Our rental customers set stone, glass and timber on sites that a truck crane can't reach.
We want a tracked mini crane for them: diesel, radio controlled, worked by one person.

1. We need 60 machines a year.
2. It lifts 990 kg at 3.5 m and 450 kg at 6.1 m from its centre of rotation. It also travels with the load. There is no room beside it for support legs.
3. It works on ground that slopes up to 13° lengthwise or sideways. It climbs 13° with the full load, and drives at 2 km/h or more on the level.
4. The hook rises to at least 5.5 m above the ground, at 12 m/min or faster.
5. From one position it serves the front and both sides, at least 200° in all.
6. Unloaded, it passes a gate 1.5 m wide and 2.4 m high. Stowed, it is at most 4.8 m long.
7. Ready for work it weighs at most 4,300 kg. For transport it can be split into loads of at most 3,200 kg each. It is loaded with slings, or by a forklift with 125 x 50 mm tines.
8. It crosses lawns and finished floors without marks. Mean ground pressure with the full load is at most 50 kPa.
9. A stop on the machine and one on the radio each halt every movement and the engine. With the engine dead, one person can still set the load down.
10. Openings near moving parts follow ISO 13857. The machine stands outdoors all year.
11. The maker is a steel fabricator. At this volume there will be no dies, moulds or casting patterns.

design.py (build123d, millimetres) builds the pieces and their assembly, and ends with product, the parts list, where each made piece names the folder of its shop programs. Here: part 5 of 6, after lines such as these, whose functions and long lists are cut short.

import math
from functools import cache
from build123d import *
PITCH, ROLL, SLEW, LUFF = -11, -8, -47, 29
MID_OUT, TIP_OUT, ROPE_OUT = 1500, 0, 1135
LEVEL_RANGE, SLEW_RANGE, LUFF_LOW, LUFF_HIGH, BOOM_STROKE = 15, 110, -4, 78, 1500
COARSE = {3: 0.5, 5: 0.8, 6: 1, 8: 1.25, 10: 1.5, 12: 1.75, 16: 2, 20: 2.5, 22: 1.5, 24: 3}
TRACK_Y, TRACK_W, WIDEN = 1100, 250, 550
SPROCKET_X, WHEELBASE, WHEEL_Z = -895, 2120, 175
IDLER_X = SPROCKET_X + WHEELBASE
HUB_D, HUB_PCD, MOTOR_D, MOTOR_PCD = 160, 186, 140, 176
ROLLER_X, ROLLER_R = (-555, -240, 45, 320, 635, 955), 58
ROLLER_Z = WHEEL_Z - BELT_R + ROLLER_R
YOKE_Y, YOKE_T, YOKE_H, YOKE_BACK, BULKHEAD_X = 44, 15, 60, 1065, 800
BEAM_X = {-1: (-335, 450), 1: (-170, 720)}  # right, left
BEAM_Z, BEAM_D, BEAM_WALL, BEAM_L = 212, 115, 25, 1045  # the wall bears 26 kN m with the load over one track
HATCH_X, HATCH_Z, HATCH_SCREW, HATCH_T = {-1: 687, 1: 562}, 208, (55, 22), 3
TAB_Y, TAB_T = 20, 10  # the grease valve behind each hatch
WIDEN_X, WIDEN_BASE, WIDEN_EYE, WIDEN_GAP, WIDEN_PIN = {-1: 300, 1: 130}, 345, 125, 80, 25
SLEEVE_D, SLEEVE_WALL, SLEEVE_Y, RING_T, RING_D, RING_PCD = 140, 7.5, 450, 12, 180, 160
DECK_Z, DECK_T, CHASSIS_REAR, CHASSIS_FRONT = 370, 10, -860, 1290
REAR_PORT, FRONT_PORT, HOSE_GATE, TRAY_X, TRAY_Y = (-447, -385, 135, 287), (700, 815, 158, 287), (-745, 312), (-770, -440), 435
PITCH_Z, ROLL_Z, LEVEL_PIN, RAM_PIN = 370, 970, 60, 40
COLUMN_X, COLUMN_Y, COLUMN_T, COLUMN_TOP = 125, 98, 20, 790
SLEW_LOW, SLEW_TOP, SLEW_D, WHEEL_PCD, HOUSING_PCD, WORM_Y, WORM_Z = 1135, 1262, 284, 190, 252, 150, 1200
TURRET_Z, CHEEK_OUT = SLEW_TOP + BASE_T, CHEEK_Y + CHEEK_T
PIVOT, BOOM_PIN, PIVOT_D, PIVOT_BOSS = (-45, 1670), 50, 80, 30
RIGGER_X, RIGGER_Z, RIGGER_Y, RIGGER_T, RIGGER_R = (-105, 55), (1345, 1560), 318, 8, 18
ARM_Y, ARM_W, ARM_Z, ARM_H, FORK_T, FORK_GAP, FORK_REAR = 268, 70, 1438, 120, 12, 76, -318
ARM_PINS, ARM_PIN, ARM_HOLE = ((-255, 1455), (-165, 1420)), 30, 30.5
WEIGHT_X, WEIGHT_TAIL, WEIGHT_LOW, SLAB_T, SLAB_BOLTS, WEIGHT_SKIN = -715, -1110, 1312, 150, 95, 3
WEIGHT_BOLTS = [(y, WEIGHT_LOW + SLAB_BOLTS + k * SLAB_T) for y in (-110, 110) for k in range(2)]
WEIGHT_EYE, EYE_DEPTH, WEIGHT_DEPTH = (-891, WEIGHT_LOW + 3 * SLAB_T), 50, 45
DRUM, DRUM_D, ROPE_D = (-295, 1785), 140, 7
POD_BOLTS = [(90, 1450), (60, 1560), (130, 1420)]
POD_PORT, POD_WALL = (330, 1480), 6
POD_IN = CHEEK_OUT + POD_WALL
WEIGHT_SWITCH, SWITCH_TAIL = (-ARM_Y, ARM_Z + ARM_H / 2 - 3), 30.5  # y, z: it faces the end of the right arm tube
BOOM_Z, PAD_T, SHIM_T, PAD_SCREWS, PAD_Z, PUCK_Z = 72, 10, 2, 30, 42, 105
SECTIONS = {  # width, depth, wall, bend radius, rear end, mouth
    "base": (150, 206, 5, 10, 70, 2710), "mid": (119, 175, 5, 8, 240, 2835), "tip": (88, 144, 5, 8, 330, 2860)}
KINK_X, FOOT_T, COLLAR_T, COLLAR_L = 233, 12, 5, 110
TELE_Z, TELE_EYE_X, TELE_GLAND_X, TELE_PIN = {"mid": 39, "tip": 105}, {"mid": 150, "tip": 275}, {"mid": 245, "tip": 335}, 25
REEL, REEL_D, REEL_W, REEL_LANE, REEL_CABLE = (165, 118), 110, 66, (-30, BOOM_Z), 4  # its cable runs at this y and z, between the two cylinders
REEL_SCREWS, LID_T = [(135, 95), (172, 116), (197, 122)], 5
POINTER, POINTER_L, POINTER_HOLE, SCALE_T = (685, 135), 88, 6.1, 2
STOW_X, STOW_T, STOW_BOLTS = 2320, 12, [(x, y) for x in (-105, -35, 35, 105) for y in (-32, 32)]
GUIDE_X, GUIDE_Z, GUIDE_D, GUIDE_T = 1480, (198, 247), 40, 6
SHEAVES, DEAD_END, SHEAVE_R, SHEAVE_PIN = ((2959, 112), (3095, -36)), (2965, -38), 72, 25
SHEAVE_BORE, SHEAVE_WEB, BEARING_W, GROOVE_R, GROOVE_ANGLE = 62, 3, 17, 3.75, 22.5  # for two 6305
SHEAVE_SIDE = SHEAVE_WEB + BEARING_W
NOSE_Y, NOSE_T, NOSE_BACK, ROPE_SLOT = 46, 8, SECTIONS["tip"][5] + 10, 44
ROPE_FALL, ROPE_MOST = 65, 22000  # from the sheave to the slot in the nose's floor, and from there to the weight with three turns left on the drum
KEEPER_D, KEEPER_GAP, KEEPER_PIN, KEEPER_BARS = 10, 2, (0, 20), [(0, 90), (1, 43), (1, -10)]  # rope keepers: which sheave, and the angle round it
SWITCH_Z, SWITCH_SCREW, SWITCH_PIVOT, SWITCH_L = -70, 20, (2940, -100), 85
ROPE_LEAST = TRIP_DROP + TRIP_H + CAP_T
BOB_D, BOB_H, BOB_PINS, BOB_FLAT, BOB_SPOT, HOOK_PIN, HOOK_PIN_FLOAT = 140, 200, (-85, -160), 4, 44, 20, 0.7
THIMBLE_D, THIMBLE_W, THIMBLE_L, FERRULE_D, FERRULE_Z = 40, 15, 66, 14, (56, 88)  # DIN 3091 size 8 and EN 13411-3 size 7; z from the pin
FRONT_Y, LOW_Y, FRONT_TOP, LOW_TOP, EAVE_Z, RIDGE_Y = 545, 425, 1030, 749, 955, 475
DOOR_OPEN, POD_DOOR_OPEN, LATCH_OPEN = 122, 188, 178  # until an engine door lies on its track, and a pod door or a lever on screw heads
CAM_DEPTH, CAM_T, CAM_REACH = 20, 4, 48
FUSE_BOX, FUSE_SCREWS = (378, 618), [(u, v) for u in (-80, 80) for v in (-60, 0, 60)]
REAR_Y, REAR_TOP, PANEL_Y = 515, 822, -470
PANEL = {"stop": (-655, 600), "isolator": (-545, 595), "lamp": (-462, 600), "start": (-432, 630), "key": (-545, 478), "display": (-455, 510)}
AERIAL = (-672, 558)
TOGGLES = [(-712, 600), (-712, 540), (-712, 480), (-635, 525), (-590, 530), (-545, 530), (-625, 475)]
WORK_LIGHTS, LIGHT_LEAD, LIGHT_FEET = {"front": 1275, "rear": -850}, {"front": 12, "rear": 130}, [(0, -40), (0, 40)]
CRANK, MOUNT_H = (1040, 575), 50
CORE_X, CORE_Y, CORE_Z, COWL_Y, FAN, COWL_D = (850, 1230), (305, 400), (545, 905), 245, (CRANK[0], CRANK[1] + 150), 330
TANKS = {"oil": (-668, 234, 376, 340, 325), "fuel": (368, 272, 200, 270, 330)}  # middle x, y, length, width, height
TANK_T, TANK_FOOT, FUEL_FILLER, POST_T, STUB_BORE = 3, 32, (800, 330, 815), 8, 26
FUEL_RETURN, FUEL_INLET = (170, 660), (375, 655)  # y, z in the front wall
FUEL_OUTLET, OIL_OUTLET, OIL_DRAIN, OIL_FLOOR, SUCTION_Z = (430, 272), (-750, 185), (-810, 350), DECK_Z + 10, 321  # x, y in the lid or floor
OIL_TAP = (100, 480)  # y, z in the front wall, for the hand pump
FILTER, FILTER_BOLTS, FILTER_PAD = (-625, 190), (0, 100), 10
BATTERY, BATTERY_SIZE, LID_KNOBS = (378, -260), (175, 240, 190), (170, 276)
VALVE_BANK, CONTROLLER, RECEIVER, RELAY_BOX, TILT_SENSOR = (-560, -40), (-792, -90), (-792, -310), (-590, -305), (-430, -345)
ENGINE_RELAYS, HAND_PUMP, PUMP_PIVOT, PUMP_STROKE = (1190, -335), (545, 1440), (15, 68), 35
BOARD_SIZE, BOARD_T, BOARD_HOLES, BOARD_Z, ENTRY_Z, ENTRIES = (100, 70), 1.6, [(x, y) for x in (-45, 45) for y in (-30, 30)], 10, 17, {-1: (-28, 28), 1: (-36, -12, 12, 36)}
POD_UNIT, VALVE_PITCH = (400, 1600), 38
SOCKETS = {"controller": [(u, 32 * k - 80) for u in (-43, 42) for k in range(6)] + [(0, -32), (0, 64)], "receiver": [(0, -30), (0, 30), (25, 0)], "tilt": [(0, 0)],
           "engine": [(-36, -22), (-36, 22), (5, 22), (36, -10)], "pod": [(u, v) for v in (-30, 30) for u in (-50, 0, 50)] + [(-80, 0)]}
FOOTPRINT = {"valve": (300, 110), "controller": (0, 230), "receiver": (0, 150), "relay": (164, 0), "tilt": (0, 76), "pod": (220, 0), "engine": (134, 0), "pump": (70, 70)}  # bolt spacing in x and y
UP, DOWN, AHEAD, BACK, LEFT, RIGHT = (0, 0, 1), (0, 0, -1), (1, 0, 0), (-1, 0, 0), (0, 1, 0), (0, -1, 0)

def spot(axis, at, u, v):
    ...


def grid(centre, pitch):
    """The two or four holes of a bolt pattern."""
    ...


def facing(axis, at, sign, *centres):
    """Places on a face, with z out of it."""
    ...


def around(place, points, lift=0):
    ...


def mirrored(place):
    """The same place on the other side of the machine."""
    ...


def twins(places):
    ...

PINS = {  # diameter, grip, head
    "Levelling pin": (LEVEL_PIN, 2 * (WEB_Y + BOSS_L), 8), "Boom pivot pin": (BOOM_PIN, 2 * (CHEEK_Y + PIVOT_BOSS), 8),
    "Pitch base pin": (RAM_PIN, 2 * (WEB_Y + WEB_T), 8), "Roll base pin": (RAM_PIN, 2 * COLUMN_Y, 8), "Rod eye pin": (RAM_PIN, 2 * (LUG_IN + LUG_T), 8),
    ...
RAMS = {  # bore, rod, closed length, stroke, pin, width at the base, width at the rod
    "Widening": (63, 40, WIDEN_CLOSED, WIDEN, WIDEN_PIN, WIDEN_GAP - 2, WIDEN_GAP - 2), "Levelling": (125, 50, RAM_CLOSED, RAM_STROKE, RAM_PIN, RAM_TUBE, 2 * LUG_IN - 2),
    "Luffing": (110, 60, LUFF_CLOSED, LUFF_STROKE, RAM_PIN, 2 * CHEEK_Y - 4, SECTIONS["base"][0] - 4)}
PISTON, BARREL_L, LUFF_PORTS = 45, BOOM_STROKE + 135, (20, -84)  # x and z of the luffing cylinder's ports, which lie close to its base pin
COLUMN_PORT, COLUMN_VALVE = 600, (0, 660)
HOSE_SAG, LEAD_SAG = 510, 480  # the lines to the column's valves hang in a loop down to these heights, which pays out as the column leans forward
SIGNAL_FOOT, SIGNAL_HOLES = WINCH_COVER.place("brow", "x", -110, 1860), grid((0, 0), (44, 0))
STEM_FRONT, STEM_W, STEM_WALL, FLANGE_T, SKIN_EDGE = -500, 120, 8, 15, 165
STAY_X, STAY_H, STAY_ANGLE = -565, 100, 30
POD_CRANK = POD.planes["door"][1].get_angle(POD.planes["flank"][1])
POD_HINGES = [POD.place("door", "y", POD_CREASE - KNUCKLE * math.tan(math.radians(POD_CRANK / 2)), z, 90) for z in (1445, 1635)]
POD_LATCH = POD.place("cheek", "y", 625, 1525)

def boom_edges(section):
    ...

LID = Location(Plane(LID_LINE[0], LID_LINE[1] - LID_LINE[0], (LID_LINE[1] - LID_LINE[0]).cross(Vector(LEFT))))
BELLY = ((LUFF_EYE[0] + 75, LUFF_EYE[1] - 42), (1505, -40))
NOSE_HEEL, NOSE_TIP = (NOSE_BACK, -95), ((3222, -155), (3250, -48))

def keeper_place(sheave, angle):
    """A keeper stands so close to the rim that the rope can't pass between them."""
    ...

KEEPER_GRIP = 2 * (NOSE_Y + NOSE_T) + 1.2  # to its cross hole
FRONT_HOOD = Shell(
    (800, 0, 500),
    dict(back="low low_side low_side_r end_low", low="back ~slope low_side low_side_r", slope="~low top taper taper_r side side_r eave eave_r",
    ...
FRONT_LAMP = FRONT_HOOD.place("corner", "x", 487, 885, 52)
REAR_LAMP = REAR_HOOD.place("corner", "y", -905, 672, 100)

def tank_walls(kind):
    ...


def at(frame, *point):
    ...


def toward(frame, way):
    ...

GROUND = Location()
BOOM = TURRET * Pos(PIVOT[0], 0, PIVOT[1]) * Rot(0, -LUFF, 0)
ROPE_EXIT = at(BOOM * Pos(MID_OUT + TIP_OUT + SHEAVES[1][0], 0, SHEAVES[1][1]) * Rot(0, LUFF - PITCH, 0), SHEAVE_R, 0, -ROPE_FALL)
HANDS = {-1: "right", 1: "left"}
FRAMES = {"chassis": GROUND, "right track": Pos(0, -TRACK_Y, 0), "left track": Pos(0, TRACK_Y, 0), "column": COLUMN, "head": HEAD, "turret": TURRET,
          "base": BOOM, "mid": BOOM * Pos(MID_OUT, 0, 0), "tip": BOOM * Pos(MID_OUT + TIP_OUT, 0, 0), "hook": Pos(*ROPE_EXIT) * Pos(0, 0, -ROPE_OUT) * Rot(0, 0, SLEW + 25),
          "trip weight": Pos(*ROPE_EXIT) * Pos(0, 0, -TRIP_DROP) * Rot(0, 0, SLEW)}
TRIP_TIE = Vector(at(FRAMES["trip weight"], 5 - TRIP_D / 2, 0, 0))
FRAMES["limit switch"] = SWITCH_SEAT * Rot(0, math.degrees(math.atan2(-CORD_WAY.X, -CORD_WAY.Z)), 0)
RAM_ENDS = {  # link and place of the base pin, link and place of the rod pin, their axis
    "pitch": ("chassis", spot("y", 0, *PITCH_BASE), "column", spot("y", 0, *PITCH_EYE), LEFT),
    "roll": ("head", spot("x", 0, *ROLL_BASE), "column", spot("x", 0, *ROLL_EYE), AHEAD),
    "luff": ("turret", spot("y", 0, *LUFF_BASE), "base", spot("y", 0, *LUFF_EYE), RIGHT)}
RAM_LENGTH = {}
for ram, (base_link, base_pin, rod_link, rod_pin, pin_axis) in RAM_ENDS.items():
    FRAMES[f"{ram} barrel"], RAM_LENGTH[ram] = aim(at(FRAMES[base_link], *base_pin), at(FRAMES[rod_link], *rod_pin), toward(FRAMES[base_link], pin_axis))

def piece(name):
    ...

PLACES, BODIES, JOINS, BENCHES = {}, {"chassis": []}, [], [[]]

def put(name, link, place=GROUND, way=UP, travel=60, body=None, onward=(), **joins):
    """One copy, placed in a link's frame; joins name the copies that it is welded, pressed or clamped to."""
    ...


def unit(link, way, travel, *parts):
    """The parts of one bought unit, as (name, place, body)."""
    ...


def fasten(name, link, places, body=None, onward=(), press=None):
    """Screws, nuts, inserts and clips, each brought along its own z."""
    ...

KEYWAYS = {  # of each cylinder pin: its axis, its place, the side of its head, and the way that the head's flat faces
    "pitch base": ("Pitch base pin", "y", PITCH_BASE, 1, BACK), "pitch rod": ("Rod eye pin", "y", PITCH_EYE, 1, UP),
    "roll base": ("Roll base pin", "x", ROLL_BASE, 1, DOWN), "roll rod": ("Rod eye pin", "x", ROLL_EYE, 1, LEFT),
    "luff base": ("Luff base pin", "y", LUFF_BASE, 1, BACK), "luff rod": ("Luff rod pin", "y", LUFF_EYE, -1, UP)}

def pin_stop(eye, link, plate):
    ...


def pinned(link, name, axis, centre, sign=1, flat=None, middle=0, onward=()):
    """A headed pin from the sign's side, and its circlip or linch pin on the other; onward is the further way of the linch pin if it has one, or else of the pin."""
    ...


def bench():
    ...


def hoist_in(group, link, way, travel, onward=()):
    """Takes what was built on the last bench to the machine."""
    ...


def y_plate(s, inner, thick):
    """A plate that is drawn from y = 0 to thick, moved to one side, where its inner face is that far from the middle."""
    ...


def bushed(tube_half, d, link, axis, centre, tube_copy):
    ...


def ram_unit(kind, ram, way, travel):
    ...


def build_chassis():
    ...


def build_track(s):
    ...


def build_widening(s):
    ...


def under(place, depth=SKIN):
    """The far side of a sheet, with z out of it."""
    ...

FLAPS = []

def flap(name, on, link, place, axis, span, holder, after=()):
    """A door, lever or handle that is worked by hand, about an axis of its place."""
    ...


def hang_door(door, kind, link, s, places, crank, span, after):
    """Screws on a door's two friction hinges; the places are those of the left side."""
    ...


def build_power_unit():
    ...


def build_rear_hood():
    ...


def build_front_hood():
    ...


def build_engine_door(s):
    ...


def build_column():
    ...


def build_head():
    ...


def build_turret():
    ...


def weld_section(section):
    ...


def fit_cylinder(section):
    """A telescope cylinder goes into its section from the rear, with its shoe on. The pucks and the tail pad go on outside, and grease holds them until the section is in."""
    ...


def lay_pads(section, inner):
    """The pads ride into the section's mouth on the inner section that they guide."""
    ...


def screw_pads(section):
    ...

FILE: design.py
def build_nose(halves):
    link = "tip"
    back = put("Nose back", link, way=AHEAD, weld=halves)
    cheeks = [put("Nose cheek", link, y_plate(s, NOSE_Y, NOSE_T), AHEAD, weld=[back]) for s in (-1, 1)]
    for name, (x0, z0), (x1, z1), way in (("Nose floor", NOSE_HEEL, NOSE_TIP[0], DOWN), ("Nose tip", *NOSE_TIP, AHEAD)):
        put(name, link, Location(Plane((x0, 0, z0), (x1 - x0, 0, z1 - z0), (z0 - z1, 0, x1 - x0))), way, weld=cheeks)
    for x, z in (keeper_place(*bar) for bar in KEEPER_BARS):
        put("Keeper bar", link, Pos(x, 0, z), (1, 0, 1), 100, weld=cheeks)
    for s, cheek in zip((-1, 1), cheeks):
        for place in facing("y", s * (NOSE_Y + NOSE_T), s, *SHEAVES):
            put("Sheave boss", link, place, (0, s, 0), 20, weld=[cheek])
    put("Cable gland", link, facing("x", NOSE_BACK, 1, REEL_LANE)[0], AHEAD, 15, onward=[(0, 0, 200)])
    unit(link, DOWN, 80, ("Switch bracket", GROUND, None), ("Limit switch", FRAMES[link].inverse() * FRAMES["limit switch"], "limit switch"))
    fasten("Cap screw M5x16", link, facing("x", NOSE_BACK + 6, 1, *grid((0, SWITCH_Z), (2 * SWITCH_SCREW, 0))))
    between = spot("y", 0, *SHEAVES[0]) - spot("y", 0, *SHEAVES[1])
    for k, way, travel, onward in ((1, between, 100, [tuple(Vector(LEFT).cross(between))]), (0, (1, 0, 0.18), 320, ())):  # each comes in past the welded keepers
        body, centre = f"sheave {k + 1}", SHEAVES[k]
        bench()
        sheave = put("Sheave", link, facing("y", 0, 1, centre)[0], body=body)
        for s in (-1, 1):
            seat = facing("y", SHEAVE_WEB * s, s, centre)[0]
            inner, outer = unit(link, (0, s, 0), 20, ("Bearing inner ring", seat, None), ("Bearing outer ring", seat, body))
            JOINS.append([outer, sheave, "press"])
            put("Sheave spacer", link, facing("y", (SHEAVE_SIDE + 0.1) * s, s, centre)[0], (0, s, 0), 10)
        hoist_in(body, link, way, travel, onward)
        pinned(link, "Sheave pin", "y", centre, -1)
    pinned(link, "Dead end pin", "y", DEAD_END, -1)
    head = facing("y", -NOSE_Y - NOSE_T, -1, keeper_place(*KEEPER_PIN))[0]
    put("Keeper pin", link, head, RIGHT, KEEPER_GRIP + 10)
    put("Spring cotter", link, head * Pos(0, 0, -KEEPER_GRIP), AHEAD, 30)


def build_boom():
    link, (half, low, _) = "base", boom_edges("base")
    ram_unit("Luffing", "luff", (0.5, 0, 1), 300)
    pinned("turret", *KEYWAYS["luff base"])
    bench()
    halves = weld_section(link)
    put("Foot lid", link, LID, weld=halves[1:])
    cheeks = [put("Foot cheek", link, y_plate(s, half, FOOT_T), (0, s, 0), weld=halves) for s in (-1, 1)]
    hub = put("Pivot tube", link, facing("y", 0, 1, (0, 0))[0], LEFT, 200, weld=cheeks)
    brackets = [put("Luff bracket", link, y_plate(s, half, FOOT_T), (0, s, 0), weld=halves[:1]) for s in (-1, 1)]
    (x0, z0), (x1, z1) = BELLY
    put("Luff belly", link, Location(Plane((x0, 0, z0), (x1 - x0, 0, z1 - z0), (z0 - z1, 0, x1 - x0))), DOWN, 120, weld=brackets)
    put("Stow seat", link, Pos(STOW_X, 0, low), DOWN, weld=halves[:1])
    pin_stop("luff rod", link, brackets[0])
    for s in (-1, 1):
        put("Rope guide", link, Pos(GUIDE_X, 0, 0) * y_plate(s, half, GUIDE_T), (0, s, 0), weld=halves[1:])
    for k, z in enumerate(GUIDE_Z):
        place = facing("y", 0, 1, (GUIDE_X, z))[0]
        unit(link, UP, 100, ("Guide axle", place, None), ("Guide roller", place, f"guide roller {k + 1}"))
        fasten("Screw M8x16", link, twins(facing("y", half + GUIDE_T, 1, (GUIDE_X, z))))
    bench()
    put("Stow eye", link, Pos(STOW_X, 0, low - 2 * STOW_T), DOWN, weld=[put("Stow flange", link, Pos(STOW_X, 0, low - STOW_T))])
    hoist_in("stowage eye", link, DOWN, 40)
    fasten("Screw M8x20", link, around(Pos(STOW_X, 0, low - 2 * STOW_T) * Rot(180, 0, 0), STOW_BOLTS))
    bushed(half + FOOT_T, BOOM_PIN, link, "y", (0, 0), hub)
    bench()
    weld_section("mid")
    bench()
    build_nose(weld_section("tip"))
    fit_cylinder("tip")
    lay_pads("mid", "tip")
    hoist_in("tip section", "tip", AHEAD, 2700)
    screw_pads("mid")
    pinned("mid", "Telescope pin", "y", (TELE_EYE_X["tip"], TELE_Z["tip"]))
    fit_cylinder("mid")
    lay_pads(link, "mid")
    hoist_in("mid section", "mid", AHEAD, 2700)
    screw_pads(link)
    pinned(link, "Foot pin", "y", (TELE_EYE_X["mid"], TELE_Z["mid"]))
    put("Boom sensor", link, way=toward(LID, UP), travel=100)
    fasten("Screw M6x30", link, facing("y", -half - FOOT_T, -1, *REEL_SCREWS))
    for s in (-1, 1):
        face = facing("y", s * half, s, POINTER)[0]
        put("Angle scale", link, face * Rot(0, 0, 135 - 45 * s), (0, s, 0), 10, glue=halves[1:])
        put("Angle pointer", link, face * Pos(0, 0, SCALE_T + 0.5) * Rot(0, 0, s * (90 + LUFF - PITCH)), (0, s, 0), 10, f"{HANDS[s]} pointer")
        put("Shoulder screw", link, face * Pos(0, 0, SCALE_T), (0, s, 0), 20)
    hoist_in("boom", link, (1, 0, 1), 250)
    pinned("turret", "Boom pivot pin", "y", PIVOT)
    pinned(link, *KEYWAYS["luff rod"])


def build_pod(s):
    link, hand, out = "turret", HANDS[s].title(), (0, s, 0)
    door, handle, latch = f"{HANDS[s]} pod door", f"{HANDS[s]} pod handle", POD_LATCH if s > 0 else mirrored(POD_LATCH)
    on_wall = lambda lift, *centres: facing("y", s * (POD_IN + lift), s, *centres)
    bench()
    wall = put("Pod wall", link, y_plate(s, CHEEK_OUT, POD_WALL))
    roof = put(f"{hand} pod roof", link, way=out, weld=[wall])
    floor = put(f"{hand} pod floor", link, way=out, weld=[wall, roof])
    put(f"{hand} pod flank", link, way=out, weld=[roof, floor])
    put("Pod striker", link, latch, BACK, weld=[floor])
    hoist_in(f"{HANDS[s]} pod", link, AHEAD, 700)
    fasten("Bolt M10x16", link, on_wall(0, *POD_BOLTS), onward=[(0, s * 60, 0), (300, 0, 30), (0, s * 300, 0)])
    put("Crane valves" if s > 0 else "Turret module", link, on_wall(0, POD_UNIT)[0], out, 60)
    fasten("Bolt M6x14" if s > 0 else "Screw M6x12", link, on_wall(8 if s > 0 else 5, *grid(POD_UNIT, FOOTPRINT["pod"])))
    if s > 0:
        foot = on_wall(0, HAND_PUMP)[0]
        pump = unit(link, out, 60, ("Hand pump", foot, None), ("Pump lever", foot, "pump lever"))
        fasten("Bolt M6x14", link, on_wall(8, *grid(HAND_PUMP, FOOTPRINT["pump"])))
        flap("pump lever", link, link, foot * Pos(0, *PUMP_PIVOT), AHEAD, PUMP_STROKE, pump)
    bench()
    put(f"{hand} pod door", link, body=door)
    lock = unit(link, toward(latch, UP), 40, ("Handle housing", latch, door), ("Door handle", latch, handle))
    fasten("Panel nut M22", link, [under(latch)], door, [toward(latch, (0, 0, -20))])
    hoist_in(door, link, out, 60)
    flap(handle, door, link, latch, (0, 0, s), 90, lock)
    hang_door(door, "Pod", link, s, POD_HINGES, POD_CRANK, POD_DOOR_OPEN, {handle: 90})
    for name, place, middle, draw in (("Handle cam", latch, (10 - CAM_REACH) / 2, 10), ("Screw M6x12", under(latch, CAM_DEPTH + CAM_T), 0, 17)):
        to_port = Vector(POD_PORT[0], s * 250, POD_PORT[1]) - Vector(at(latch, middle, 0, -CAM_DEPTH - draw))
        put(name, link, place, toward(latch, DOWN), draw, handle, [tuple(to_port), (0, s * (80 - 250), 0), (600, 0, 0)])

def build_counterweight():
    link = "turret"
    bench()
    flange = put("Arm flange", link)
    stem = put("Arm stem", link, way=AHEAD, weld=[flange])
    put("Arm gusset", link, weld=[flange, stem])
    for s in (-1, 1):
        stay = put("Arm stay", link, Pos(STAY_X, 0, ARM_Z) * Rot(90 - 90 * s, 0, 0) * Pos(0, STEM_W / 2, 0) * Rot(0, 0, -STAY_ANGLE), (0, s, 0), weld=[stem])
        put("Arm tube", link, Pos(0, s * ARM_Y, 0), (0, s, 0), weld=[stay])
    bench()
    slabs = []
    for k, name in enumerate(("Weight slab", "Weight slab", "Top weight slab")):
        slabs.append(put(name, link, Pos(0, 0, WEIGHT_LOW + k * SLAB_T), weld=slabs[-1:]))
    for s in (-1, 1):
        put("Weight skin", link, Pos(0, 0, WEIGHT_LOW + 1.5 * SLAB_T) * Rot(90 - 90 * s, 0, 0), (0, s, 0), 300, weld=slabs[::2])
    hoist_in("weight", link, BACK, 60)
    fasten("Bolt M20x50", link, facing("x", WEIGHT_X + FLANGE_T, 1, *WEIGHT_BOLTS))
    put("Eye bolt", link, Pos(WEIGHT_EYE[0], 0, WEIGHT_EYE[1]))
    hoist_in("counterweight", link, BACK, 250)
    for s in (-1, 1):
        for centre, onward in zip(ARM_PINS, ([(-320, 0, 0)], ())):
            pinned(link, "Arm pin", "y", centre, s, DOWN, s * ARM_Y, onward)


def build_hook():
    link = "hook"
    put("Trip weight", "trip weight", way=DOWN, travel=100)
    bench()
    put("Hook cap", link, glue=[put("Hook weight", link)])
    bench()
    put("Rope thimble", link, Pos(0, 0, BOB_PINS[0]))
    fasten("Thimble spacer", link, twins(facing("y", THIMBLE_W / 2, 1, (0, BOB_PINS[0]))))
    hoist_in("rope end", link, DOWN, 210)
    pinned(link, "Hook pin", "y", (0, BOB_PINS[0]), middle=-HOOK_PIN_FLOAT / 2)
    unit(link, DOWN, 80, ("Shackle", Pos(0, 0, BOB_PINS[1]), None), ("Hook", Pos(0, 0, BOB_PINS[1] - 104.95), None))
    pinned(link, "Hook pin", "y", (0, BOB_PINS[1]), middle=-HOOK_PIN_FLOAT / 2)
    hoist_in("hook block", link, DOWN, 100)


build_chassis()
WIDENERS = {s: build_widening(s) for s in (-1, 1)}
for side in (-1, 1):
    build_track(side)
build_power_unit()
build_column()
build_head()
build_rear_hood()
build_front_hood()
for side in (-1, 1):
    build_engine_door(side)
build_turret()
build_boom()
for side in (-1, 1):
    build_pod(side)
build_counterweight()
build_hook()


# ==== Axes


def hinge_joint(name, on, moves, link, point, axis, span=None):
    return {"name": name, "type": "hinge", "on": on, "moves": moves, "at": at(FRAMES[link], *point), "axis": toward(FRAMES[link], axis)} | ({"range": list(span)} if span else {})


def slide_joint(name, on, moves, link, point, axis, span):
    return hinge_joint(name, on, moves, link, point, axis, span) | {"type": "slide"}


JOINTS = [
    hinge_joint("pitch", "chassis", "column", "chassis", (0, 0, PITCH_Z), LEFT, (-LEVEL_RANGE - PITCH, LEVEL_RANGE - PITCH)),
    hinge_joint("side tilt", "column", "head", "column", (0, 0, ROLL_Z), AHEAD, (-LEVEL_RANGE - ROLL, LEVEL_RANGE - ROLL)),
    hinge_joint("slew", "head", "turret", "head", (0, 0, WORM_Z), UP, (-SLEW_RANGE - SLEW, SLEW_RANGE - SLEW)),
    hinge_joint("luff", "turret", "base", "base", (0, 0, 0), RIGHT, (LUFF_LOW - LUFF, LUFF_HIGH - LUFF)),
    slide_joint("telescope 1", "base", "mid", "base", (SECTIONS["base"][5], 0, BOOM_Z), AHEAD, (-MID_OUT, BOOM_STROKE - MID_OUT)),
    slide_joint("telescope 2", "mid", "tip", "mid", (SECTIONS["mid"][5], 0, BOOM_Z), AHEAD, (-TIP_OUT, BOOM_STROKE - TIP_OUT)),
    hinge_joint("winch", "turret", "drum", "turret", spot("y", 0, *DRUM), LEFT),
    {"name": "hoist", "type": "cord", "on": "tip", "moves": "hook", "at": ROPE_EXIT, "axis": list(DOWN), "range": [ROPE_LEAST - ROPE_OUT, ROPE_MOST - ROPE_OUT]},
    {"name": "trip cord", "type": "cord", "on": "tip", "moves": "trip weight", "at": ROPE_EXIT, "axis": list(DOWN), "range": [-100, 0]},
    hinge_joint("limit switch", "tip", "limit switch", "limit switch", (0, 0, 0), LEFT) | {"slack": True},
    *[hinge_joint(f"{hand} pointer", "base", f"{hand} pointer", "base", spot("y", s * boom_edges("base")[0], *POINTER), LEFT) for s, hand in HANDS.items()],
    *[hinge_joint(f"guide roller {k + 1}", "base", f"guide roller {k + 1}", "base", (GUIDE_X, 0, z), LEFT) for k, z in enumerate(GUIDE_Z)],
    *[hinge_joint(f"sheave {k + 1}", "tip", f"sheave {k + 1}", "tip", spot("y", 0, *c), LEFT) for k, c in enumerate(SHEAVES)], *FLAPS]
# The winch's ratio is the mean of its two lower layers of rope
LOOPS, WHEELS, COUPLES = [], [], [{"follows": "hoist", "drive": "winch", "ratio": round(math.radians(DRUM_D / 2 + ROPE_D), 3), "drum": "Winch drum-1"}]
STOPS = [{"joint": f"telescope {k + 1}", "at": end - out, "between": [f"{s.title()} telescope rod-1", f"{s.title()} telescope barrel-1"]}
         for k, (s, out) in enumerate((("mid", MID_OUT), ("tip", TIP_OUT))) for end in (0, BOOM_STROKE)]


def swing(joint, base_link, base_pin, rod_link, rod_pin, _):
    """How far a cylinder rocks on its base pin while it works that joint."""
    axis, (low, high), sign = Axis(joint["at"], joint["axis"]), joint["range"], 1 if joint["on"] == base_link else -1
    base, eye = Vector(at(FRAMES[base_link], *base_pin)), Vector(at(FRAMES[rod_link], *rod_pin))
    turns = [(eye - base).get_signed_angle((eye - axis.position).rotate(Axis((0, 0, 0), axis.direction), sign * (low + (high - low) * k / 20)) + axis.position - base, axis.direction) for k in range(21)]
    return math.floor(min(turns) - 0.5), math.ceil(max(turns) + 0.5)


for (ram, ends), worked in zip(RAM_ENDS.items(), (JOINTS[0], JOINTS[1], JOINTS[3])):
    (base_link, base_pin, rod_link, rod_pin, pin_axis), (closed, stroke) = ends, RAMS["Luffing" if ram == "luff" else "Levelling"][2:4]
    JOINTS += [hinge_joint(f"{ram} cylinder swing", base_link, f"{ram} barrel", base_link, base_pin, pin_axis, swing(worked, *ends)),
               slide_joint(f"{ram} cylinder", f"{ram} barrel", f"{ram} rod", f"{ram} barrel", (closed / 2, 0, 0), AHEAD, (closed - RAM_LENGTH[ram], closed + stroke - RAM_LENGTH[ram]))]
    LOOPS.append({"between": [f"{ram} rod", rod_link], "at": at(FRAMES[rod_link], *rod_pin), "axis": toward(FRAMES[base_link], pin_axis)})
for k, (side, hand) in enumerate(HANDS.items()):
    track = f"{hand} track"
    JOINTS += [slide_joint(f"{hand} widening", "chassis", track, "chassis", (BEAM_X[side][0], side * SLEEVE_Y, BEAM_Z), (0, side, 0), (-WIDEN, 0)),
               hinge_joint(f"{hand} drive", track, f"{hand} sprocket", track, (SPROCKET_X, 0, WHEEL_Z), LEFT),
               hinge_joint(f"{hand} idler", track, f"{hand} idler", track, (IDLER_X, 0, WHEEL_Z), LEFT),
               *[hinge_joint(f"{hand} roller {n + 1}", track, f"{hand} roller {n + 1}", track, (x, 0, ROLLER_Z), LEFT) for n, x in enumerate(ROLLER_X)]]
    COUPLES.append({"follows": f"{hand} idler", "drive": f"{hand} drive", "between": [f"Idler-{k + 1}", f"Sprocket-{k + 1}"], "belt": f"Rubber track-{k + 1}"})
    WHEELS.append([f"{hand} drive", f"Sprocket-{k + 1}"])
    STOPS += [{"joint": f"{hand} widening", "at": end, "between": WIDENERS[side]} for end in (-WIDEN, 0)]

# Ratings at 200 bar, peaks at the 250 bar of the relief valves. Levelling: 245 kN on the least arm of its range, 209 mm in pitch and 199 mm sideways. Luffing: 190 kN on 350 mm, with the boom level.
# Slew: 160 cm3 through 62:1 at 34 %; it is rated as its gears are, and stalls at a third of what their teeth hold. With the column level, the chart's load asks 4 kN m of it.
#   That load tilts its race with 30.2 kN m, and the 125 % proof load with 38.7. The two rows of rollers bear 75 kN m (ISO 76); it is rated at 55, which the preload of its twelve M16 screws still holds shut.
# Widening: it pulls 37 kN. Port reliefs of 130 bar pushing and 215 bar pulling hold it to 40 kN either way; the 40 mm rod buckles at 149 kN, 3.7 times that.
# Winch: 80 cm3 through 5:1 at 80 %. Tracks: 14 cm3 through 42:1 at 86 % for the torque, and 8 cm3 for the speed.
# The "brake" of a cylinder is its load-holding valve. A widening cylinder is rated as it pulls, the others as they push; pulling, a levelling cylinder gives 84 % of that, the luffing one 70 % and a telescope one 36 %
# The controller limits the load to the chart, 990 kg out to 3.5 m and 450 kg at 6.1 m, and the slew to what the track widths allow; "tools" gives the one payload
DRIVES = [
    {"joint": "pitch", "by": ["Levelling barrel-1", "Levelling rod-1"], "rated": 51000, "peak": 64000, "speed": 3, "brake": True},
    {"joint": "side tilt", "by": ["Levelling barrel-2", "Levelling rod-2"], "rated": 48500, "peak": 61000, "speed": 3, "brake": True},
    {"joint": "slew", "by": ["Slew wheel-1", "Slew housing-1"], "rated": 8000, "peak": 13400, "speed": 5, "brake": True},
    {"joint": "luff", "by": ["Luffing barrel-1", "Luffing rod-1"], "rated": 66500, "peak": 83000, "speed": 3.5, "brake": True},
    *[{"joint": f"telescope {k + 1}", "by": [f"{s} telescope barrel-1", f"{s} telescope rod-1"], "rated": 39000, "peak": 49000, "speed": 120, "brake": True} for k, s in enumerate(("Mid", "Tip"))],
    {"joint": "winch", "by": ["Winch frame-1", "Winch drum-1"], "rated": 1000, "peak": 1250, "speed": 190, "brake": True},
    *[{"joint": f"{hand} widening", "by": WIDENERS[s], "rated": 37000, "peak": 40000, "speed": 50, "brake": True} for s, hand in HANDS.items()],
    *[{"joint": f"{hand} drive", "by": [f"Track motor-{k + 1}", f"Track hub-{k + 1}"], "rated": 1600, "peak": 2000, "speed": 265, "brake": True} for k, hand in enumerate(HANDS.values())]]

BLACK, RED, YELLOW, ZINC = "#202225 paint", "#c8171e paint", "#f2c200 paint", "zinc steel"

# ==== Hoses, wiring and rope
#
# Supply rails
#   Oil, 200 bar (relief 250), 2 x 15 l/min: tank - DN32 suction hose (0.6 m/s) - tandem pump on the diesel - chassis valves - cooler - filter - tank. At 200 bar the two pumps take 11.5 kW of the 12.7; above that the second is unloaded.
#   Oil by hand, 100 bar: tank - own suction hose up the column - hand pump in the left pod - crane valves, behind their inlet check valve. With the engine or the electrics dead, the operator opens that pod,
#     holds a section's override and pumps: 40 bar, 170 N on the lever, lets go the winch's brake or opens a load-holding valve, and 33 strokes lower the hook a metre.
#     The oil goes back by the crane's return hose. Its section of the chassis valves has a motor spool, which is open to the tank when dead, so nothing under the rear hood is touched.
#   Fuel: filler - tank - engine, and its spill back to the tank. Coolant: cylinder head - radiator - block.
#   Cooling air: grille, right door and deck - fan guard - fan - cowl - oil cooler - radiator - duct - left door and the openings in deck and mudguard, 0.09 m2 together.
#   12 V starting, 250 A: battery - 300 A fuse on its post - isolator - starter; the 40 A alternator charges at the starter's stud, and the engine block is the return.
#   12 V engine, 70 A: starter's stud - 80 A fusible link - engine relays - engine loom: starter solenoid (40 A), glow plugs (30 A), fuel solenoid (3 A) and throttle solenoid (10 A).
#   12 V control, 30 A: starter's stud - 40 A fusible link - fuse box - key switch - safety controller, and back by the fuse box's earth bar to the battery. Lamps (10 A) hang on the fuse box and the controller.
#   12 V valves, 7.5 A: controller - relay board - chassis valves (and on to the levelling valves), relay board - own lead up the column - crane valves, and relay board - coils of the fuel and start relays. No coil has another supply.
#     The stop button, the radio's stop and the key's "off" each open both relays: the dump valve unloads the pump, and the fuel solenoid, which must be live for the engine to run, shuts it down.
#     The key bridges neither stop. Its two contacts that close at "ground" go to the controller, which then obeys the toggles; the transmitter must be on, as its stop still holds the relays.
# Drivers and inputs
#   Engine: engine relays, commanded by the controller. The start button, or the radio's, glows the plugs and then cranks until the alternator charges; pressed again, it stops the engine. The throttle opens while a valve is worked.
#     Oil pressure, coolant temperature and charge come back through the same loom and lead, and show on the display.
#   Track motors and widening cylinders: chassis valves, two hoses each. Brakes are spring applied, and let go by the working pressure. The cylinders' position sensors: controller.
#   The motors' case drains and the track drives' speed pilots are thin lines that are strapped to the working hoses, and aren't drawn
#   Pitch and side tilt cylinders: levelling valves on the column; chassis inclinometer on the controller, turret inclinometer in the turret module.
#   Slew, luff, telescope and winch: crane valves in the left pod, commanded by the turret module, whose CAN and supply cable rises through the column.
#   Slew encoder: through the crane valves' CAN socket. Luff pressure sensors, boom sensor, hook limit switch, winch switch, counterweight switch and signal tower: turret module.
#   The second telescope cylinder is fed through the first, by a sequence valve in its gland block.
#   The radio receiver's aerial stands on the ground panel, outside the hood. The transmitter that the operator carries is sold with the receiver, and isn't drawn

SUCTION, COOLANT, MAIN, WORK, FINE, HEAVY, LOOM, LEAD = 42, 25, 17, 13, 10, 12, 10, 6
CABLES = []


def cable(d, *corners, finish="black rubber"):
    """Corners follow the name of the link that they are measured in; each is rounded at 3.3 diameters."""
    stops = []
    for corner in corners:
        if isinstance(corner, str):
            link = corner
        else:
            stops.append((link, Vector(at(FRAMES[link], *corner))))
    ways = [(q - p).normalized() for (_, p), (_, q) in zip(stops, stops[1:])]
    through = [(*stops[0], ways[0])]
    for (link, p), a, b in zip(stops[1:], ways, ways[1:]):
        half, r = math.radians(a.get_angle(b)) / 2, 3.3 * d
        crown = [(link, p + (b - a).normalized() * (r / math.cos(half) - r), (a + b).normalized())] if half > 0.5 else []
        run = max(r * math.tan(half), d / 2)
        through += [(link, p - a * run, a), *crown, (link, p + b * run, b)]
    lay(d, finish, through + [(*stops[-1], ways[-1])])


def lay(d, finish, through):
    CABLES.append({"d": d, "finish": finish, "through": [[link, [round(v, 2) for v in point], [round(v, 4) for v in way]] for link, point, way in through]})


def rise(port, z):
    """Straight up from a port, to that height."""
    return port, (*port[:2], z)


def shaft(x, y, z0, z1):
    return (x, y, z0), (x, y, z1)


def behind(place, depth=35):
    """Into the back of what is screwed to a sheet."""
    return at(place, 0, 0, -depth), at(place, 0, 0, 0)


def bank(section, side):
    return VALVE_BANK[0] + VALVE_PITCH * (section - 3), VALVE_BANK[1] + 25 * side, DECK_Z + 110


def pod_bank(section, side, y):
    x, z = POD_UNIT[0] + VALVE_PITCH * (section - 2), POD_UNIT[1] + 18 * side
    return (x, POD_IN + 90, z), (x, y, z)


def controller(socket, z):
    u, v = SOCKETS["controller"][socket]
    return rise((CONTROLLER[0] + u, CONTROLLER[1] + v, DECK_Z + 57), z)


def module(socket, y):
    u, v = SOCKETS["pod"][socket]
    return [(POD_UNIT[0] + u, depth, POD_UNIT[1] + v) for depth in (-POD_IN - 57, y)]


def panel_back(centre, depth, y, shift=0):
    return [(centre[0], v, centre[1] + shift) for v in (y, PANEL_Y + depth)]


def fuse_entry(u, v, y):
    return [(FUSE_BOX[0] + u, depth, FUSE_BOX[1] + v) for depth in (-LOW_Y, y)]


def lay_rope():
    def touch(link, centre, r, angle):
        turn = Pos(centre[0], 0, centre[1]) * Rot(0, -angle, 0)
        return link, at(FRAMES[link] * turn, r, 0, 0), toward(FRAMES[link] * turn, DOWN)

    (x0, z0), (x1, z1) = SHEAVES
    onward, plumb = 90 + math.degrees(math.atan2(z1 - z0, x1 - x0)), PITCH - LUFF
    over = [touch("tip", SHEAVES[0], SHEAVE_R, a) for a in (90, onward)] + [touch("tip", SHEAVES[1], SHEAVE_R, a) for a in (onward, (onward + plumb) / 2, plumb)]
    guide = ("base", at(BOOM, GUIDE_X, 0, GUIDE_Z[1] - (GUIDE_D + ROPE_D) / 2), toward(BOOM, AHEAD))
    ferrule = ("hook", at(FRAMES["hook"], 0, 0, BOB_PINS[0] + FERRULE_Z[1]), DOWN)
    lay(ROPE_D, "steel", [touch("turret", DRUM, DRUM_D / 2 + 2 * ROPE_D, 90 + LUFF - 3), guide, *over, ("tip", ROPE_EXIT, DOWN), ("trip weight", at(FRAMES["trip weight"], 0, 0, 0), DOWN), ferrule])
    eye = Vector(at(FRAMES["limit switch"], 0, 0, -SWITCH_L - 8))
    lay(2, "steel", [(link, point, (TRIP_TIE - eye).normalized()) for link, point in (("limit switch", eye), ("trip weight", TRIP_TIE))])


def lay_chassis_hoses():
    x, y = OIL_OUTLET
    cable(SUCTION, "chassis", (x + 60, y, SUCTION_Z), (748, y, SUCTION_Z), (826, y + 5, 552), (800, -380, 560), (CRANK[0] - 40, -380, 560))
    for side, y, bend, x, lane, level in ((0, -335, 900, 790, -204, 564), (-1, -420, 850, 760, -184, 540)):
        cable(MAIN, "chassis", *shaft(CRANK[0], y, CRANK[1] - 65, 435), (bend, y, 435), *shaft(x, lane, 435, 320), *shaft(-400, lane, 320, level), *rise(bank(6, side), level)[::-1])
    cable(MAIN, "chassis", *rise(bank(6, 1), 540), *shaft(-400, 218, 540, 320), *shaft(735, 218, 320, 485), (925, 218, 485), (925, CORE_Y[0], 485))
    cable(MAIN, "chassis", (885, CORE_Y[0], 445), (885, 240, 445), *shaft(765, 238, 445, 320), *shaft(-400, 238, 320, 737), (-500, FILTER[1], 737), (FILTER[0] + 38, FILTER[1], 737))
    top = DECK_Z + TANKS["fuel"][4] + 15
    cable(8, "chassis", (FUEL_OUTLET[0] + 25, FUEL_OUTLET[1], top), (560, FUEL_OUTLET[1], top), (760, 100, 640), (CRANK[0] - 116, 100, 640))
    cable(8, "chassis", (488, *FUEL_RETURN), (560, *FUEL_RETURN), (700, 100, 675), (CRANK[0] - 97.5, 100, 675))
    x, y, z = FUEL_FILLER
    cable(38, "chassis", *shaft(x, y, z - POST_T - 20, FUEL_INLET[1]), (540, *FUEL_INLET), (488, *FUEL_INLET))
    cable(COOLANT, "chassis", *shaft(CRANK[0] - 40, 145, CRANK[1] + 280, 939), (CRANK[0] - 40, CORE_Y[0], 939))
    cable(COOLANT, "chassis", (1190, CORE_Y[0], 520), (1190, 255, 520), (1135, 205, 520), (1135, 160, 520))
    for s, x in HATCH_X.items():
        port = BULKHEAD_X - 21
        cable(LEAD, f"{HANDS[s]} track", *shaft(port, 0, WHEEL_Z - 5, 140), *shaft(x, -s * 22, 140, HATCH_Z), (x, s * (TAB_Y - 8), HATCH_Z))  # grease line to the tensioner
    for side in (-1, 1):
        for s, section, level in ((-1, 0, 708 + 8 * side), (1, 5, 572 - 10 * side)):
            lane, (gate, z) = s * (228 - 9 * side), (HOSE_GATE[0] - 9 * side, HOSE_GATE[1])
            motor = (SPROCKET_X + MOTOR_D / 2, -s * (140 + 15 * side), WHEEL_Z)
            cable(WORK, "chassis", *rise(bank(section, side), level), *shaft(-436, lane, level, z), (gate, lane, z), (gate, s * 365, z),
                  f"{HANDS[s]} track", (motor[0] + 130 - 20 * side, motor[1], WHEEL_Z), motor)  # nearly taut with the track out, and in its tray with the track in
        for s, section, level, x, y in ((1, 1, 682 + 6 * side, -520, -265 + 7 * side), (-1, 4, 606 + 6 * side, -445, 25)):
            lane = -s * 265 + 7 * side
            cable(FINE, "chassis", *rise(bank(section, side), level), (x, y, level), *shaft(-419, lane, level, 335), *shaft(WIDEN_X[s], lane, 335, BEAM_Z + 68.5))


def climb(u):
    """Up the inside of the column and through the slew drive; u is the place in the bundle."""
    return "chassis", (-290, u, 590), "column", (-170, u, COLUMN_PORT), (u, u, COLUMN_PORT), (u, 55, 800), "head", (u, 66, 910), (u, 66, 1000), (u, 10, 1070), (u, 10, 1200), "turret"


def entry(k, s, reach):
    """Into the relay box."""
    return [(RELAY_BOX[0] + ENTRIES[s][k], RELAY_BOX[1] + s * v, DECK_Z + ENTRY_Z) for v in (reach, 33)]


def lay_column():
    for side in (-1, 1):
        y = 128 + 9 * side
        cable(FINE, "chassis", *rise(bank(2, side), 660), (-400, 40 + 14 * side, 660), (-345, y, HOSE_SAG), (-225, y, HOSE_SAG), "column", (-110, y, 645), (-VALVE_PITCH, y, 645))
        cable(FINE, "column", (VALVE_PITCH, y, 645), (150, y, 645), "chassis", (240, 119 + 7 * side, 650), (330, 119 + 7 * side, 660), "pitch barrel", (118 - 18 * side, 82 + 9 * side, -100), (118 - 18 * side, 82 + 9 * side, -22))
        z = COLUMN_VALVE[1] + 18 * side
        cable(FINE, "column", (19, COLUMN_Y + 52, z), (19, 195, z), (165, 150, z + 175), (150, -110, z + 190), "roll barrel", (118 - 18 * side, 140, 0), (118 - 18 * side, 98, 0))
    block_end = POD_UNIT[0] - 2.5 * VALVE_PITCH
    cable(WORK, "chassis", *rise(bank(3, 1), 634), (-390, 16, 634), *climb(16), (-2, 22, 1290), (-36, 36, 1350), (-36, 36, 1428), (-36, 175, 1428), (160, 175, 1470), (235, 145, 1600), (block_end, 145, 1600))
    cable(WORK, "chassis", *rise(bank(3, -1), 634), (-390, 0, 634), *climb(0), (-14, 6, 1290), (-56, 26, 1345), (-56, 26, 1412), (-56, 200, 1412), (175, 200, 1455), (250, 175, 1580), (block_end, 175, 1580))
    cable(LOOM, "chassis", *controller(10, 740), (-420, -70, 740), (-360, -45, 630), *climb(-16), (-20, -14, 1290), (-50, -35, 1345), (-50, -35, 1420), (-50, -225, 1420), (250, -225, 1500), *module(0, -225)[::-1])
    cable(8, "chassis", *entry(3, 1, 90)[::-1], (-500, -140, 520), (-500, -120, 600), (-380, -60, 595), *climb(-28), (-33, 2, 1290), (-70, 10, 1340), (-70, 10, 1440), (-70, 150, 1440), (150, 155, 1490), (225, 160, 1628), (block_end, 160, 1628))
    (x, z), tap = HAND_PUMP, tank_walls("oil")[1] + 20
    cable(WORK, "chassis", (tap, *OIL_TAP), (-375, *OIL_TAP), (-360, 32, 585), *climb(30), (14, 22, 1290), (-16, 40, 1345), (-16, 40, 1408), (-16, 140, 1408), (200, 140, 1408), (x - 22, 140, 1408))
    cable(FINE, "turret", *shaft(x, 140, z + 40, POD_UNIT[1]), (POD_UNIT[0] + 2.5 * VALVE_PITCH, 140, POD_UNIT[1]))
    end = VALVE_BANK[0] + 3.5 * VALVE_PITCH
    cable(LEAD, "chassis", (end, -20, 400), (-398, -20, 400), (-398, -20, LEAD_SAG), (-310, 75, LEAD_SAG), (-205, 85, LEAD_SAG), (-170, 215, LEAD_SAG), "column", (-19, 215, 660), (-19, COLUMN_Y + 52, 660))


def lay_turret():
    block_end = POD_UNIT[0] - 2.5 * VALVE_PITCH
    for side in (-1, 1):
        z, x = POD_UNIT[1] + 18 * side, -125 + 12 * side
        cable(WORK, "turret", *pod_bank(0, side, 255), (-20, 186, z), *shaft(x, 186, z, DRUM[1] + 15 * side), (DRUM[0] + 45, 186, DRUM[1] + 15 * side))
        z, x = 1462 + 7 * side, -48 + 3 * side
        cable(FINE, "turret", *pod_bank(1, side, 275), (150, 275, z + 20), (x, 240, z), (x, 20 + 10 * side, z), (-120, 12 * side, 1560), (-125, 12 * side, 1700),
              "base", (-5, 12 * side, 68), (85, 12 * side, TELE_Z["mid"]), (TELE_EYE_X["mid"] - 23, 12 * side, TELE_Z["mid"]))
        cable(8, "mid", *shaft(TELE_EYE_X["tip"], 12 * side, TELE_Z["mid"] + 27.5, TELE_Z["tip"] - 23), finish=ZINC)
        x, y = -182 - 15 * side, 290 + 8 * side
        cable(FINE, "turret", *pod_bank(2, side, y + 10), (78, y, 1480 + 20 * side), (78, y, 1285), (-60, y, 1270), (x, y, WORM_Z), (x, WORM_Y + 58, WORM_Z))
        (x, z), y, bend = LUFF_PORTS, 325 + 9 * side, -12 - 9 * side
        cable(WORK, "turret", *pod_bank(4, side, y), (330, y, 1450), (150, 222 + 9 * side, 1440), (bend, 215 + 9 * side, 1502), (bend, 50 - 9 * side, 1502), "luff barrel", (x + 10, 11 * side, z - 50), (x, 11 * side, z))
    cable(LOOM, "turret", *module(1, -250), (200, -250, 1530), (-10, -180, 1450), (-10, 145, 1450), (150, 135, 1500), (215, 128, 1622), (block_end, 128, 1622))
    cable(LEAD, "turret", (block_end, 125, 1572), (262, 125, 1572), (230, 225, 1400), (78, 225, 1385), (78, 225, 1290), (245, 200, 1265), (245, WORM_Y, WORM_Z), (200, WORM_Y, WORM_Z))
    cable(LEAD, "turret", *module(2, -195), (200, -195, 1510), (-10, -150, 1500), (-10, -55, 1500), "luff barrel", (60, 55, -72), (60, 22, -72))
    cable(LEAD, "turret", *module(3, -190), (150, -190, 1530), (-50, -160, 1465), (-50, -45, 1465), (-140, -45, 1560), (-145, -45, 1640), (-130, -45, 1720), "base", (-5, -45, 66), (105, -45, 66), (126, -45, 79))
    y, z = REEL_LANE
    cable(REEL_CABLE, "base", (REEL[0] + 30, y, z), "tip", (2800, y, z), (NOSE_BACK + 40, y, z), (NOSE_BACK + 40, y, -20), (SWITCH_PIVOT[0] + 25, y - 4, -75), "limit switch", (8, y - 4, 0), (0, y - 4, -30), (0, -13, -30))
    cable(LEAD, "turret", *module(4, -215), *shaft(-125, -190, 1610, DRUM[1]), (DRUM[0], -190, DRUM[1]), (DRUM[0], -135, DRUM[1]))
    cable(LEAD, "turret", *module(6, WEIGHT_SWITCH[0]), (150, *WEIGHT_SWITCH), (RIGGER_X[0] + SWITCH_TAIL, *WEIGHT_SWITCH))
    cable(LEAD, "turret", *module(5, -235), *shaft(-108, -205, 1628, 1850), (-330, -170, 1850), *behind(SIGNAL_FOOT, 28))


def lay_wiring():
    post, stud = DECK_Z + BATTERY_SIZE[2] + 18, (CRANK[0] + 192.5, -100, CRANK[1] + 20)
    cable(HEAVY, "chassis", *rise((BATTERY[0] - 23, BATTERY[1] - 95, post + 20), 645), *shaft(715, -224, 645, 308), *shaft(-400, -224, 308, 602), (-355, -345, 602), *panel_back(PANEL["isolator"], 45, -345, 7), finish="red rubber")
    cable(HEAVY, "chassis", *panel_back(PANEL["isolator"], 45, -362, -7)[::-1], (-370, -362, 588), *shaft(-400, -240, 570, 308), (715, -240, 308), (805, -240, 395), (1275, -240, 395), (1275, *stud[1:]), stud, finish="red rubber")
    cable(HEAVY, "chassis", *rise((BATTERY[0] - 55, BATTERY[1] + 95, post), 680), (650, -150, 680), (780, -110, 620), (CRANK[0] - 117.5, -110, 620))
    cable(8, "chassis", *fuse_entry(-2, -1, -290), (FUSE_BOX[0] - 2, BATTERY[1] + 95, post - 7), (BATTERY[0] - 46, BATTERY[1] + 95, post - 7))
    cable(8, "chassis", (CRANK[0] + 187.5, 60, CRANK[1] + 165), (1270, 60, CRANK[1] + 165), (1270, -60, stud[2]), (stud[0], -60, stud[2]), finish="red rubber")
    # The main feed and the lamps' leads run along the right sill, 270 mm below the silencer.
    cable(8, "chassis", *fuse_entry(18, 0, -392), (520, -392, 618), (720, -492, 485), (1200, -492, 485), (1225, -260, 690), *shaft(CRANK[0] + 150, -140, 690, CRANK[1] + 62.5), finish="red rubber")
    cable(LOOM, "chassis", *fuse_entry(4, 15, -365), (640, -365, 700), (780, -60, 680), (CRANK[0] - 94.5, -60, 680))
    cable(LOOM, "chassis", *fuse_entry(0, -18, -380), (600, -380, 600), *shaft(715, -167, 600, 303), *shaft(-400, -167, 303, 475), (-480, -170, 475), *panel_back(PANEL["key"], 45, -300, -4))
    for k, (end, *way) in enumerate(((mirrored(FRONT_LAMP), (1258, -440, 780)), (FRONT_HOOD.place("top", "z", WORK_LIGHTS["front"] - LIGHT_LEAD["front"], 0) * Pos(0, 0, 12), (1245, -410, 985)), (FRONT_LAMP, (1275, -380, 960), (1275, 380, 960)))):
        y, z = -402 + 8 * k, 575 - 9 * k
        cable(LEAD, "chassis", *fuse_entry(-18, 10 - 9 * k, y), (FUSE_BOX[0] - 58, y, FUSE_BOX[1] + 10 - 9 * k), (FUSE_BOX[0] - 58, y, z), (500, y, z), (720, y - 118, 465), (1220, y - 118, 465), (*way[0][:2], 520), *way, *behind(end, 55))
    for socket, y, end in ((3, -150, mirrored(REAR_LAMP)), (5, 50, REAR_LAMP)):
        cable(LEAD, "chassis", *controller(socket, 640), (-880, y, 640), *behind(end, 55))
    x = WORK_LIGHTS["rear"]
    cable(LEAD, "chassis", *controller(4, 700), *shaft(x + LIGHT_LEAD["rear"], 0, 770, REAR_TOP + 34), (x + 24, 0, REAR_TOP + 34))
    receiver = lambda socket, z: rise((RECEIVER[0] + SOCKETS["receiver"][socket][0], RECEIVER[1] + SOCKETS["receiver"][socket][1], DECK_Z + 67), z)
    cable(LOOM, "chassis", *controller(6, 485), (-690, -215, 440), *entry(0, 1, 100))
    cable(LOOM, "chassis", *entry(2, 1, 100)[::-1], (RELAY_BOX[0] + ENTRIES[1][2], VALVE_BANK[1] - 45, 395))
    relays = lambda socket, z: rise((ENGINE_RELAYS[0] + SOCKETS["engine"][socket][0], ENGINE_RELAYS[1] + SOCKETS["engine"][socket][1], DECK_Z + 62), z)
    for socket, lane, way in ((0, -152, (*controller(1, 500), (-700, -152, 500), (-560, -135, 480), (-432, -152, 470))), (1, -143, (*entry(1, 1, 120)[::-1], (-560, -143, 410), (-420, -143, 410)))):
        y, plug = lane - 123, relays(socket, 475)
        cable(LEAD, "chassis", *way, (way[-1][0], lane, 305), (120, lane, 305), (250, lane, 345), (450, y, 345), *shaft(780, y, 345, 385), (950, y, 385), *shaft(1095, plug[0][1], 385, 475), *plug[::-1])
    cable(LOOM, "chassis", *relays(2, 485), (ENGINE_RELAYS[0] + 5, -120, 485), (CRANK[0] + 113.5, -120, 485))
    cable(8, "chassis", (CRANK[0] + 180, -195, stud[2] - 10), (CRANK[0] + 180, -260, stud[2] - 10), *relays(3, 510)[::-1], finish="red rubber")
    cable(LEAD, "chassis", *panel_back(PANEL["stop"], 47, -398)[::-1], (-655, -395, 440), *entry(0, -1, 78))
    cable(LEAD, "chassis", *receiver(0, 465), (-690, -355, 455), (-540, -360, 445), (-530, -392, 415), *entry(1, -1, 85))
    cable(LEAD, "chassis", *controller(0, 470), *receiver(1, 470)[::-1])
    cable(4, "chassis", *receiver(2, AERIAL[1]), *panel_back(AERIAL, 20, -360))
    cable(LOOM, "chassis", *controller(2, 550), (-700, -300, 550), *panel_back(PANEL["key"], 45, -340, 6))
    cable(LEAD, "chassis", *controller(8, 530), (-690, -240, 530), (-480, -300, 530), *panel_back(PANEL["display"], 0, -380))
    cable(LEAD, "chassis", *panel_back(PANEL["display"], 0, -400, 6.2)[::-1], *panel_back(PANEL["lamp"], 40, -400))
    cable(LEAD, "chassis", *controller(9, 475), (-722, -45, 455), (VALVE_BANK[0] - 3.5 * VALVE_PITCH, -45, 455))
    cable(LEAD, "chassis", *controller(11, 505), (-715, -30, 505), (-700, -200, 505), (-560, -250, 450), *rise((*TILT_SENSOR, DECK_Z + 42), 450)[::-1])
    for s, socket, *way in ((1, 12, (-720, -300, 575), (-470, -320, 565)), (-1, 13, (-440, 35, 720), (-440, 200, 712))):
        cable(LEAD, "chassis", *controller(socket, way[0][2]), *way, *shaft(-435, -s * 283, way[1][2], 350), *shaft(WIDEN_X[s], -s * 283, 350, BEAM_Z + 68.5))
    # One loom loops from toggle to toggle, and on to the start button.
    chain = [TOGGLES[k] for k in (0, 1, 2, 6, 3, 4, 5)]
    cable(4, "chassis", *controller(7, 602), *panel_back(chain[0], 32, -380, 2.2))
    for a, b in zip(chain, chain[1:]):
        cable(4, "chassis", *panel_back(a, 32, -418, -2.2)[::-1], *panel_back(b, 32, -418, 2.2))
    cable(4, "chassis", *panel_back(chain[-1], 32, -408, -2.2)[::-1], (-500, -408, 570), (-490, -408, PANEL["start"][1]), *panel_back(PANEL["start"], 40, -408))


lay_rope()
lay_chassis_hoses()
lay_column()

lay_turret()
lay_wiring()

# ==== Materials and finishes

S355, S235, SHEET, ACETAL = "structural steel S355", "mild steel S235", "steel DC01", "acetal (POM)"
MADE = {
    (S355, BLACK): """Chassis web, Chassis side, Chassis end, Hull plate, Pin doubler, Sleeve, Sleeve ring, Sleeve tie, Front deck, Rear deck, Fork pocket, Widening lug, Pin stop, Levelling boss, Levelling tube,
        Right inner plate, Right outer plate, Left inner plate, Left outer plate, Motor doubler, Right frame skirt, Left frame skirt, Frame roof, Slide strip, Bulkhead, Guide rail, Yoke arm, Yoke back, Yoke pad,
        Beam, Floating beam, Beam slider, Beam retainer, Beam cap, Beam plug, Lug web, Left front mudguard, Right front mudguard, Left rear mudguard, Right rear mudguard,
        Column side, Column front, Column rear, Pitch lug, Roll lug, Head cheek, Cover bar, Neck, Slew stop, Turret base, Turret cheek, Turret back, Pivot boss, Left outrigger, Right outrigger, Fork plate,
        Fork guide, Fork rest, Arm flange, Arm stem, Arm gusset, Arm stay, Base boom lower, Base boom upper, Mid boom lower, Mid boom upper, Tip boom lower, Tip boom upper, Foot lid, Foot cheek, Pivot tube,
        Luff bracket, Luff belly, Stow seat, Nose back, Nose floor, Nose tip, Keeper bar, Base collar, Mid collar, Pad peg, Winch shelf""",
    (S235, BLACK): "Arch side, Arch top, Hose tray, Column cover, Hood bracket, Hatch, Right frame facing, Left frame facing, Rope guide, Pod wall, Pod striker, Valve tab, Filler post, Filter pad, Battery stop, Battery strap, Weight slab, Top weight slab",
    (SHEET, BLACK): """Rear hood roof, Left rear side, Right rear side, Ground panel, Front hood roof, Front hood nose, Left hood side, Right hood side, Left engine door, Right engine door,
        Door ledge, Battery lid, Side cover, Service cover, Grille well, Air duct, Duct wall, Fan guard, Exhaust cowl, Head cap, Head side cover, Winch cover, Left pod roof, Left pod floor, Left pod flank, Right pod roof, Right pod floor, Right pod flank,
        Oil tank saddle, Oil tank end, Oil tank tub, Oil tank side, Fuel tank floor, Fuel tank shell, Fuel tank lid, Weight skin""",
    (SHEET, RED): "Left pod door, Right pod door, Left drum guard, Right drum guard", (S355, RED): "Outrigger end, Arm tube, Nose cheek, Sheave boss, Hook weight", (S355, YELLOW): "Lifting eye, Eye gusset",
    (S355, ZINC): "Stow flange, Stow eye, Sheave spacer, Thimble spacer, Bush keeper", ("steel C45", ZINC): "Sheave, Trunnion", ("alloy steel 42CrMo4", ZINC): ", ".join(PINS), ("wear steel 450 HB", BLACK): "Sprocket",
    ("stainless steel 304", "polished stainless steel"): "Grille", ("stainless steel 304", "stainless steel"): "Pad shim, Puck shim, Angle scale, Angle pointer",
    ("phenolic laminate", "brown plastic"): "Slide bush, Slide cup", ("rubber EPDM", "black rubber"): "Hook cap",
    (ACETAL, "black plastic"): "Wear pad, Mid load pad, Tip load pad, Wear puck, Mid barrel shoe, Tip barrel shoe", ("FR4", "green"): "Relay board"}


def threads(name, d, male=False):
    """The threads of a bought piece: its round faces of that diameter."""
    found = []
    for face in piece(name).faces().filter_by(GeomType.CYLINDER):
        rims, middle = face.edges().filter_by(GeomType.CIRCLE), face.position_at(0.5, 0.5)
        if len(rims) == 2 and abs(rims[0].radius - d / 2) < 1e-6 and (face.normal_at(middle).dot(middle - rims[0].arc_center) > 0) == male:
            ends = [tuple(round(v, 3) for v in rim.arc_center) for rim in rims]
            found.append({"male": male, "d": d, "pitch": FINE_PITCH.get(name, COARSE[d]), "from": list(ends[0]), "to": list(ends[-1])})
    return found


def bought(what, finish, kg=None, material="steel"):
    return {"bought": what, "finish": finish, "material": material} | ({"grams": round(kg * 1000)} if kg else {})


TRACK_DRIVE, ROLLER, IDLER = "hydraulic track drive, two-speed 14/8 cm3 motor, planetary gearbox 42:1, spring brake", "sealed track roller 116 mm", "sealed track idler 276 mm"
SLEW_DRIVE = "enclosed slew drive with two-row crossed roller race 240 mm, hourglass worm 62:1, stop dog, dowel hole and slot, 160 cm3 hydraulic motor, brake and absolute encoder; 8 kN m running, 38 kN m holding, 55 kN m tilting"
WINCH, HOOK = "hydraulic winch 1,100 kg, 80 cm3 motor, planetary gearbox 5:1, brake, 30 m of 7 mm compacted rope, 48 kN", "swivel hook 1.25 t with latch and shackle"
SWITCH, GUIDE, BEARING = "hook limit pull switch on a swivel bracket, 7 N spring, with cord and 1.5 kg trip weight, IP67", "rope guide roller 40 x 146 with sealed bearings, steel", "sealed deep-groove ball bearing 6305-2RS, 25 x 62 x 17"
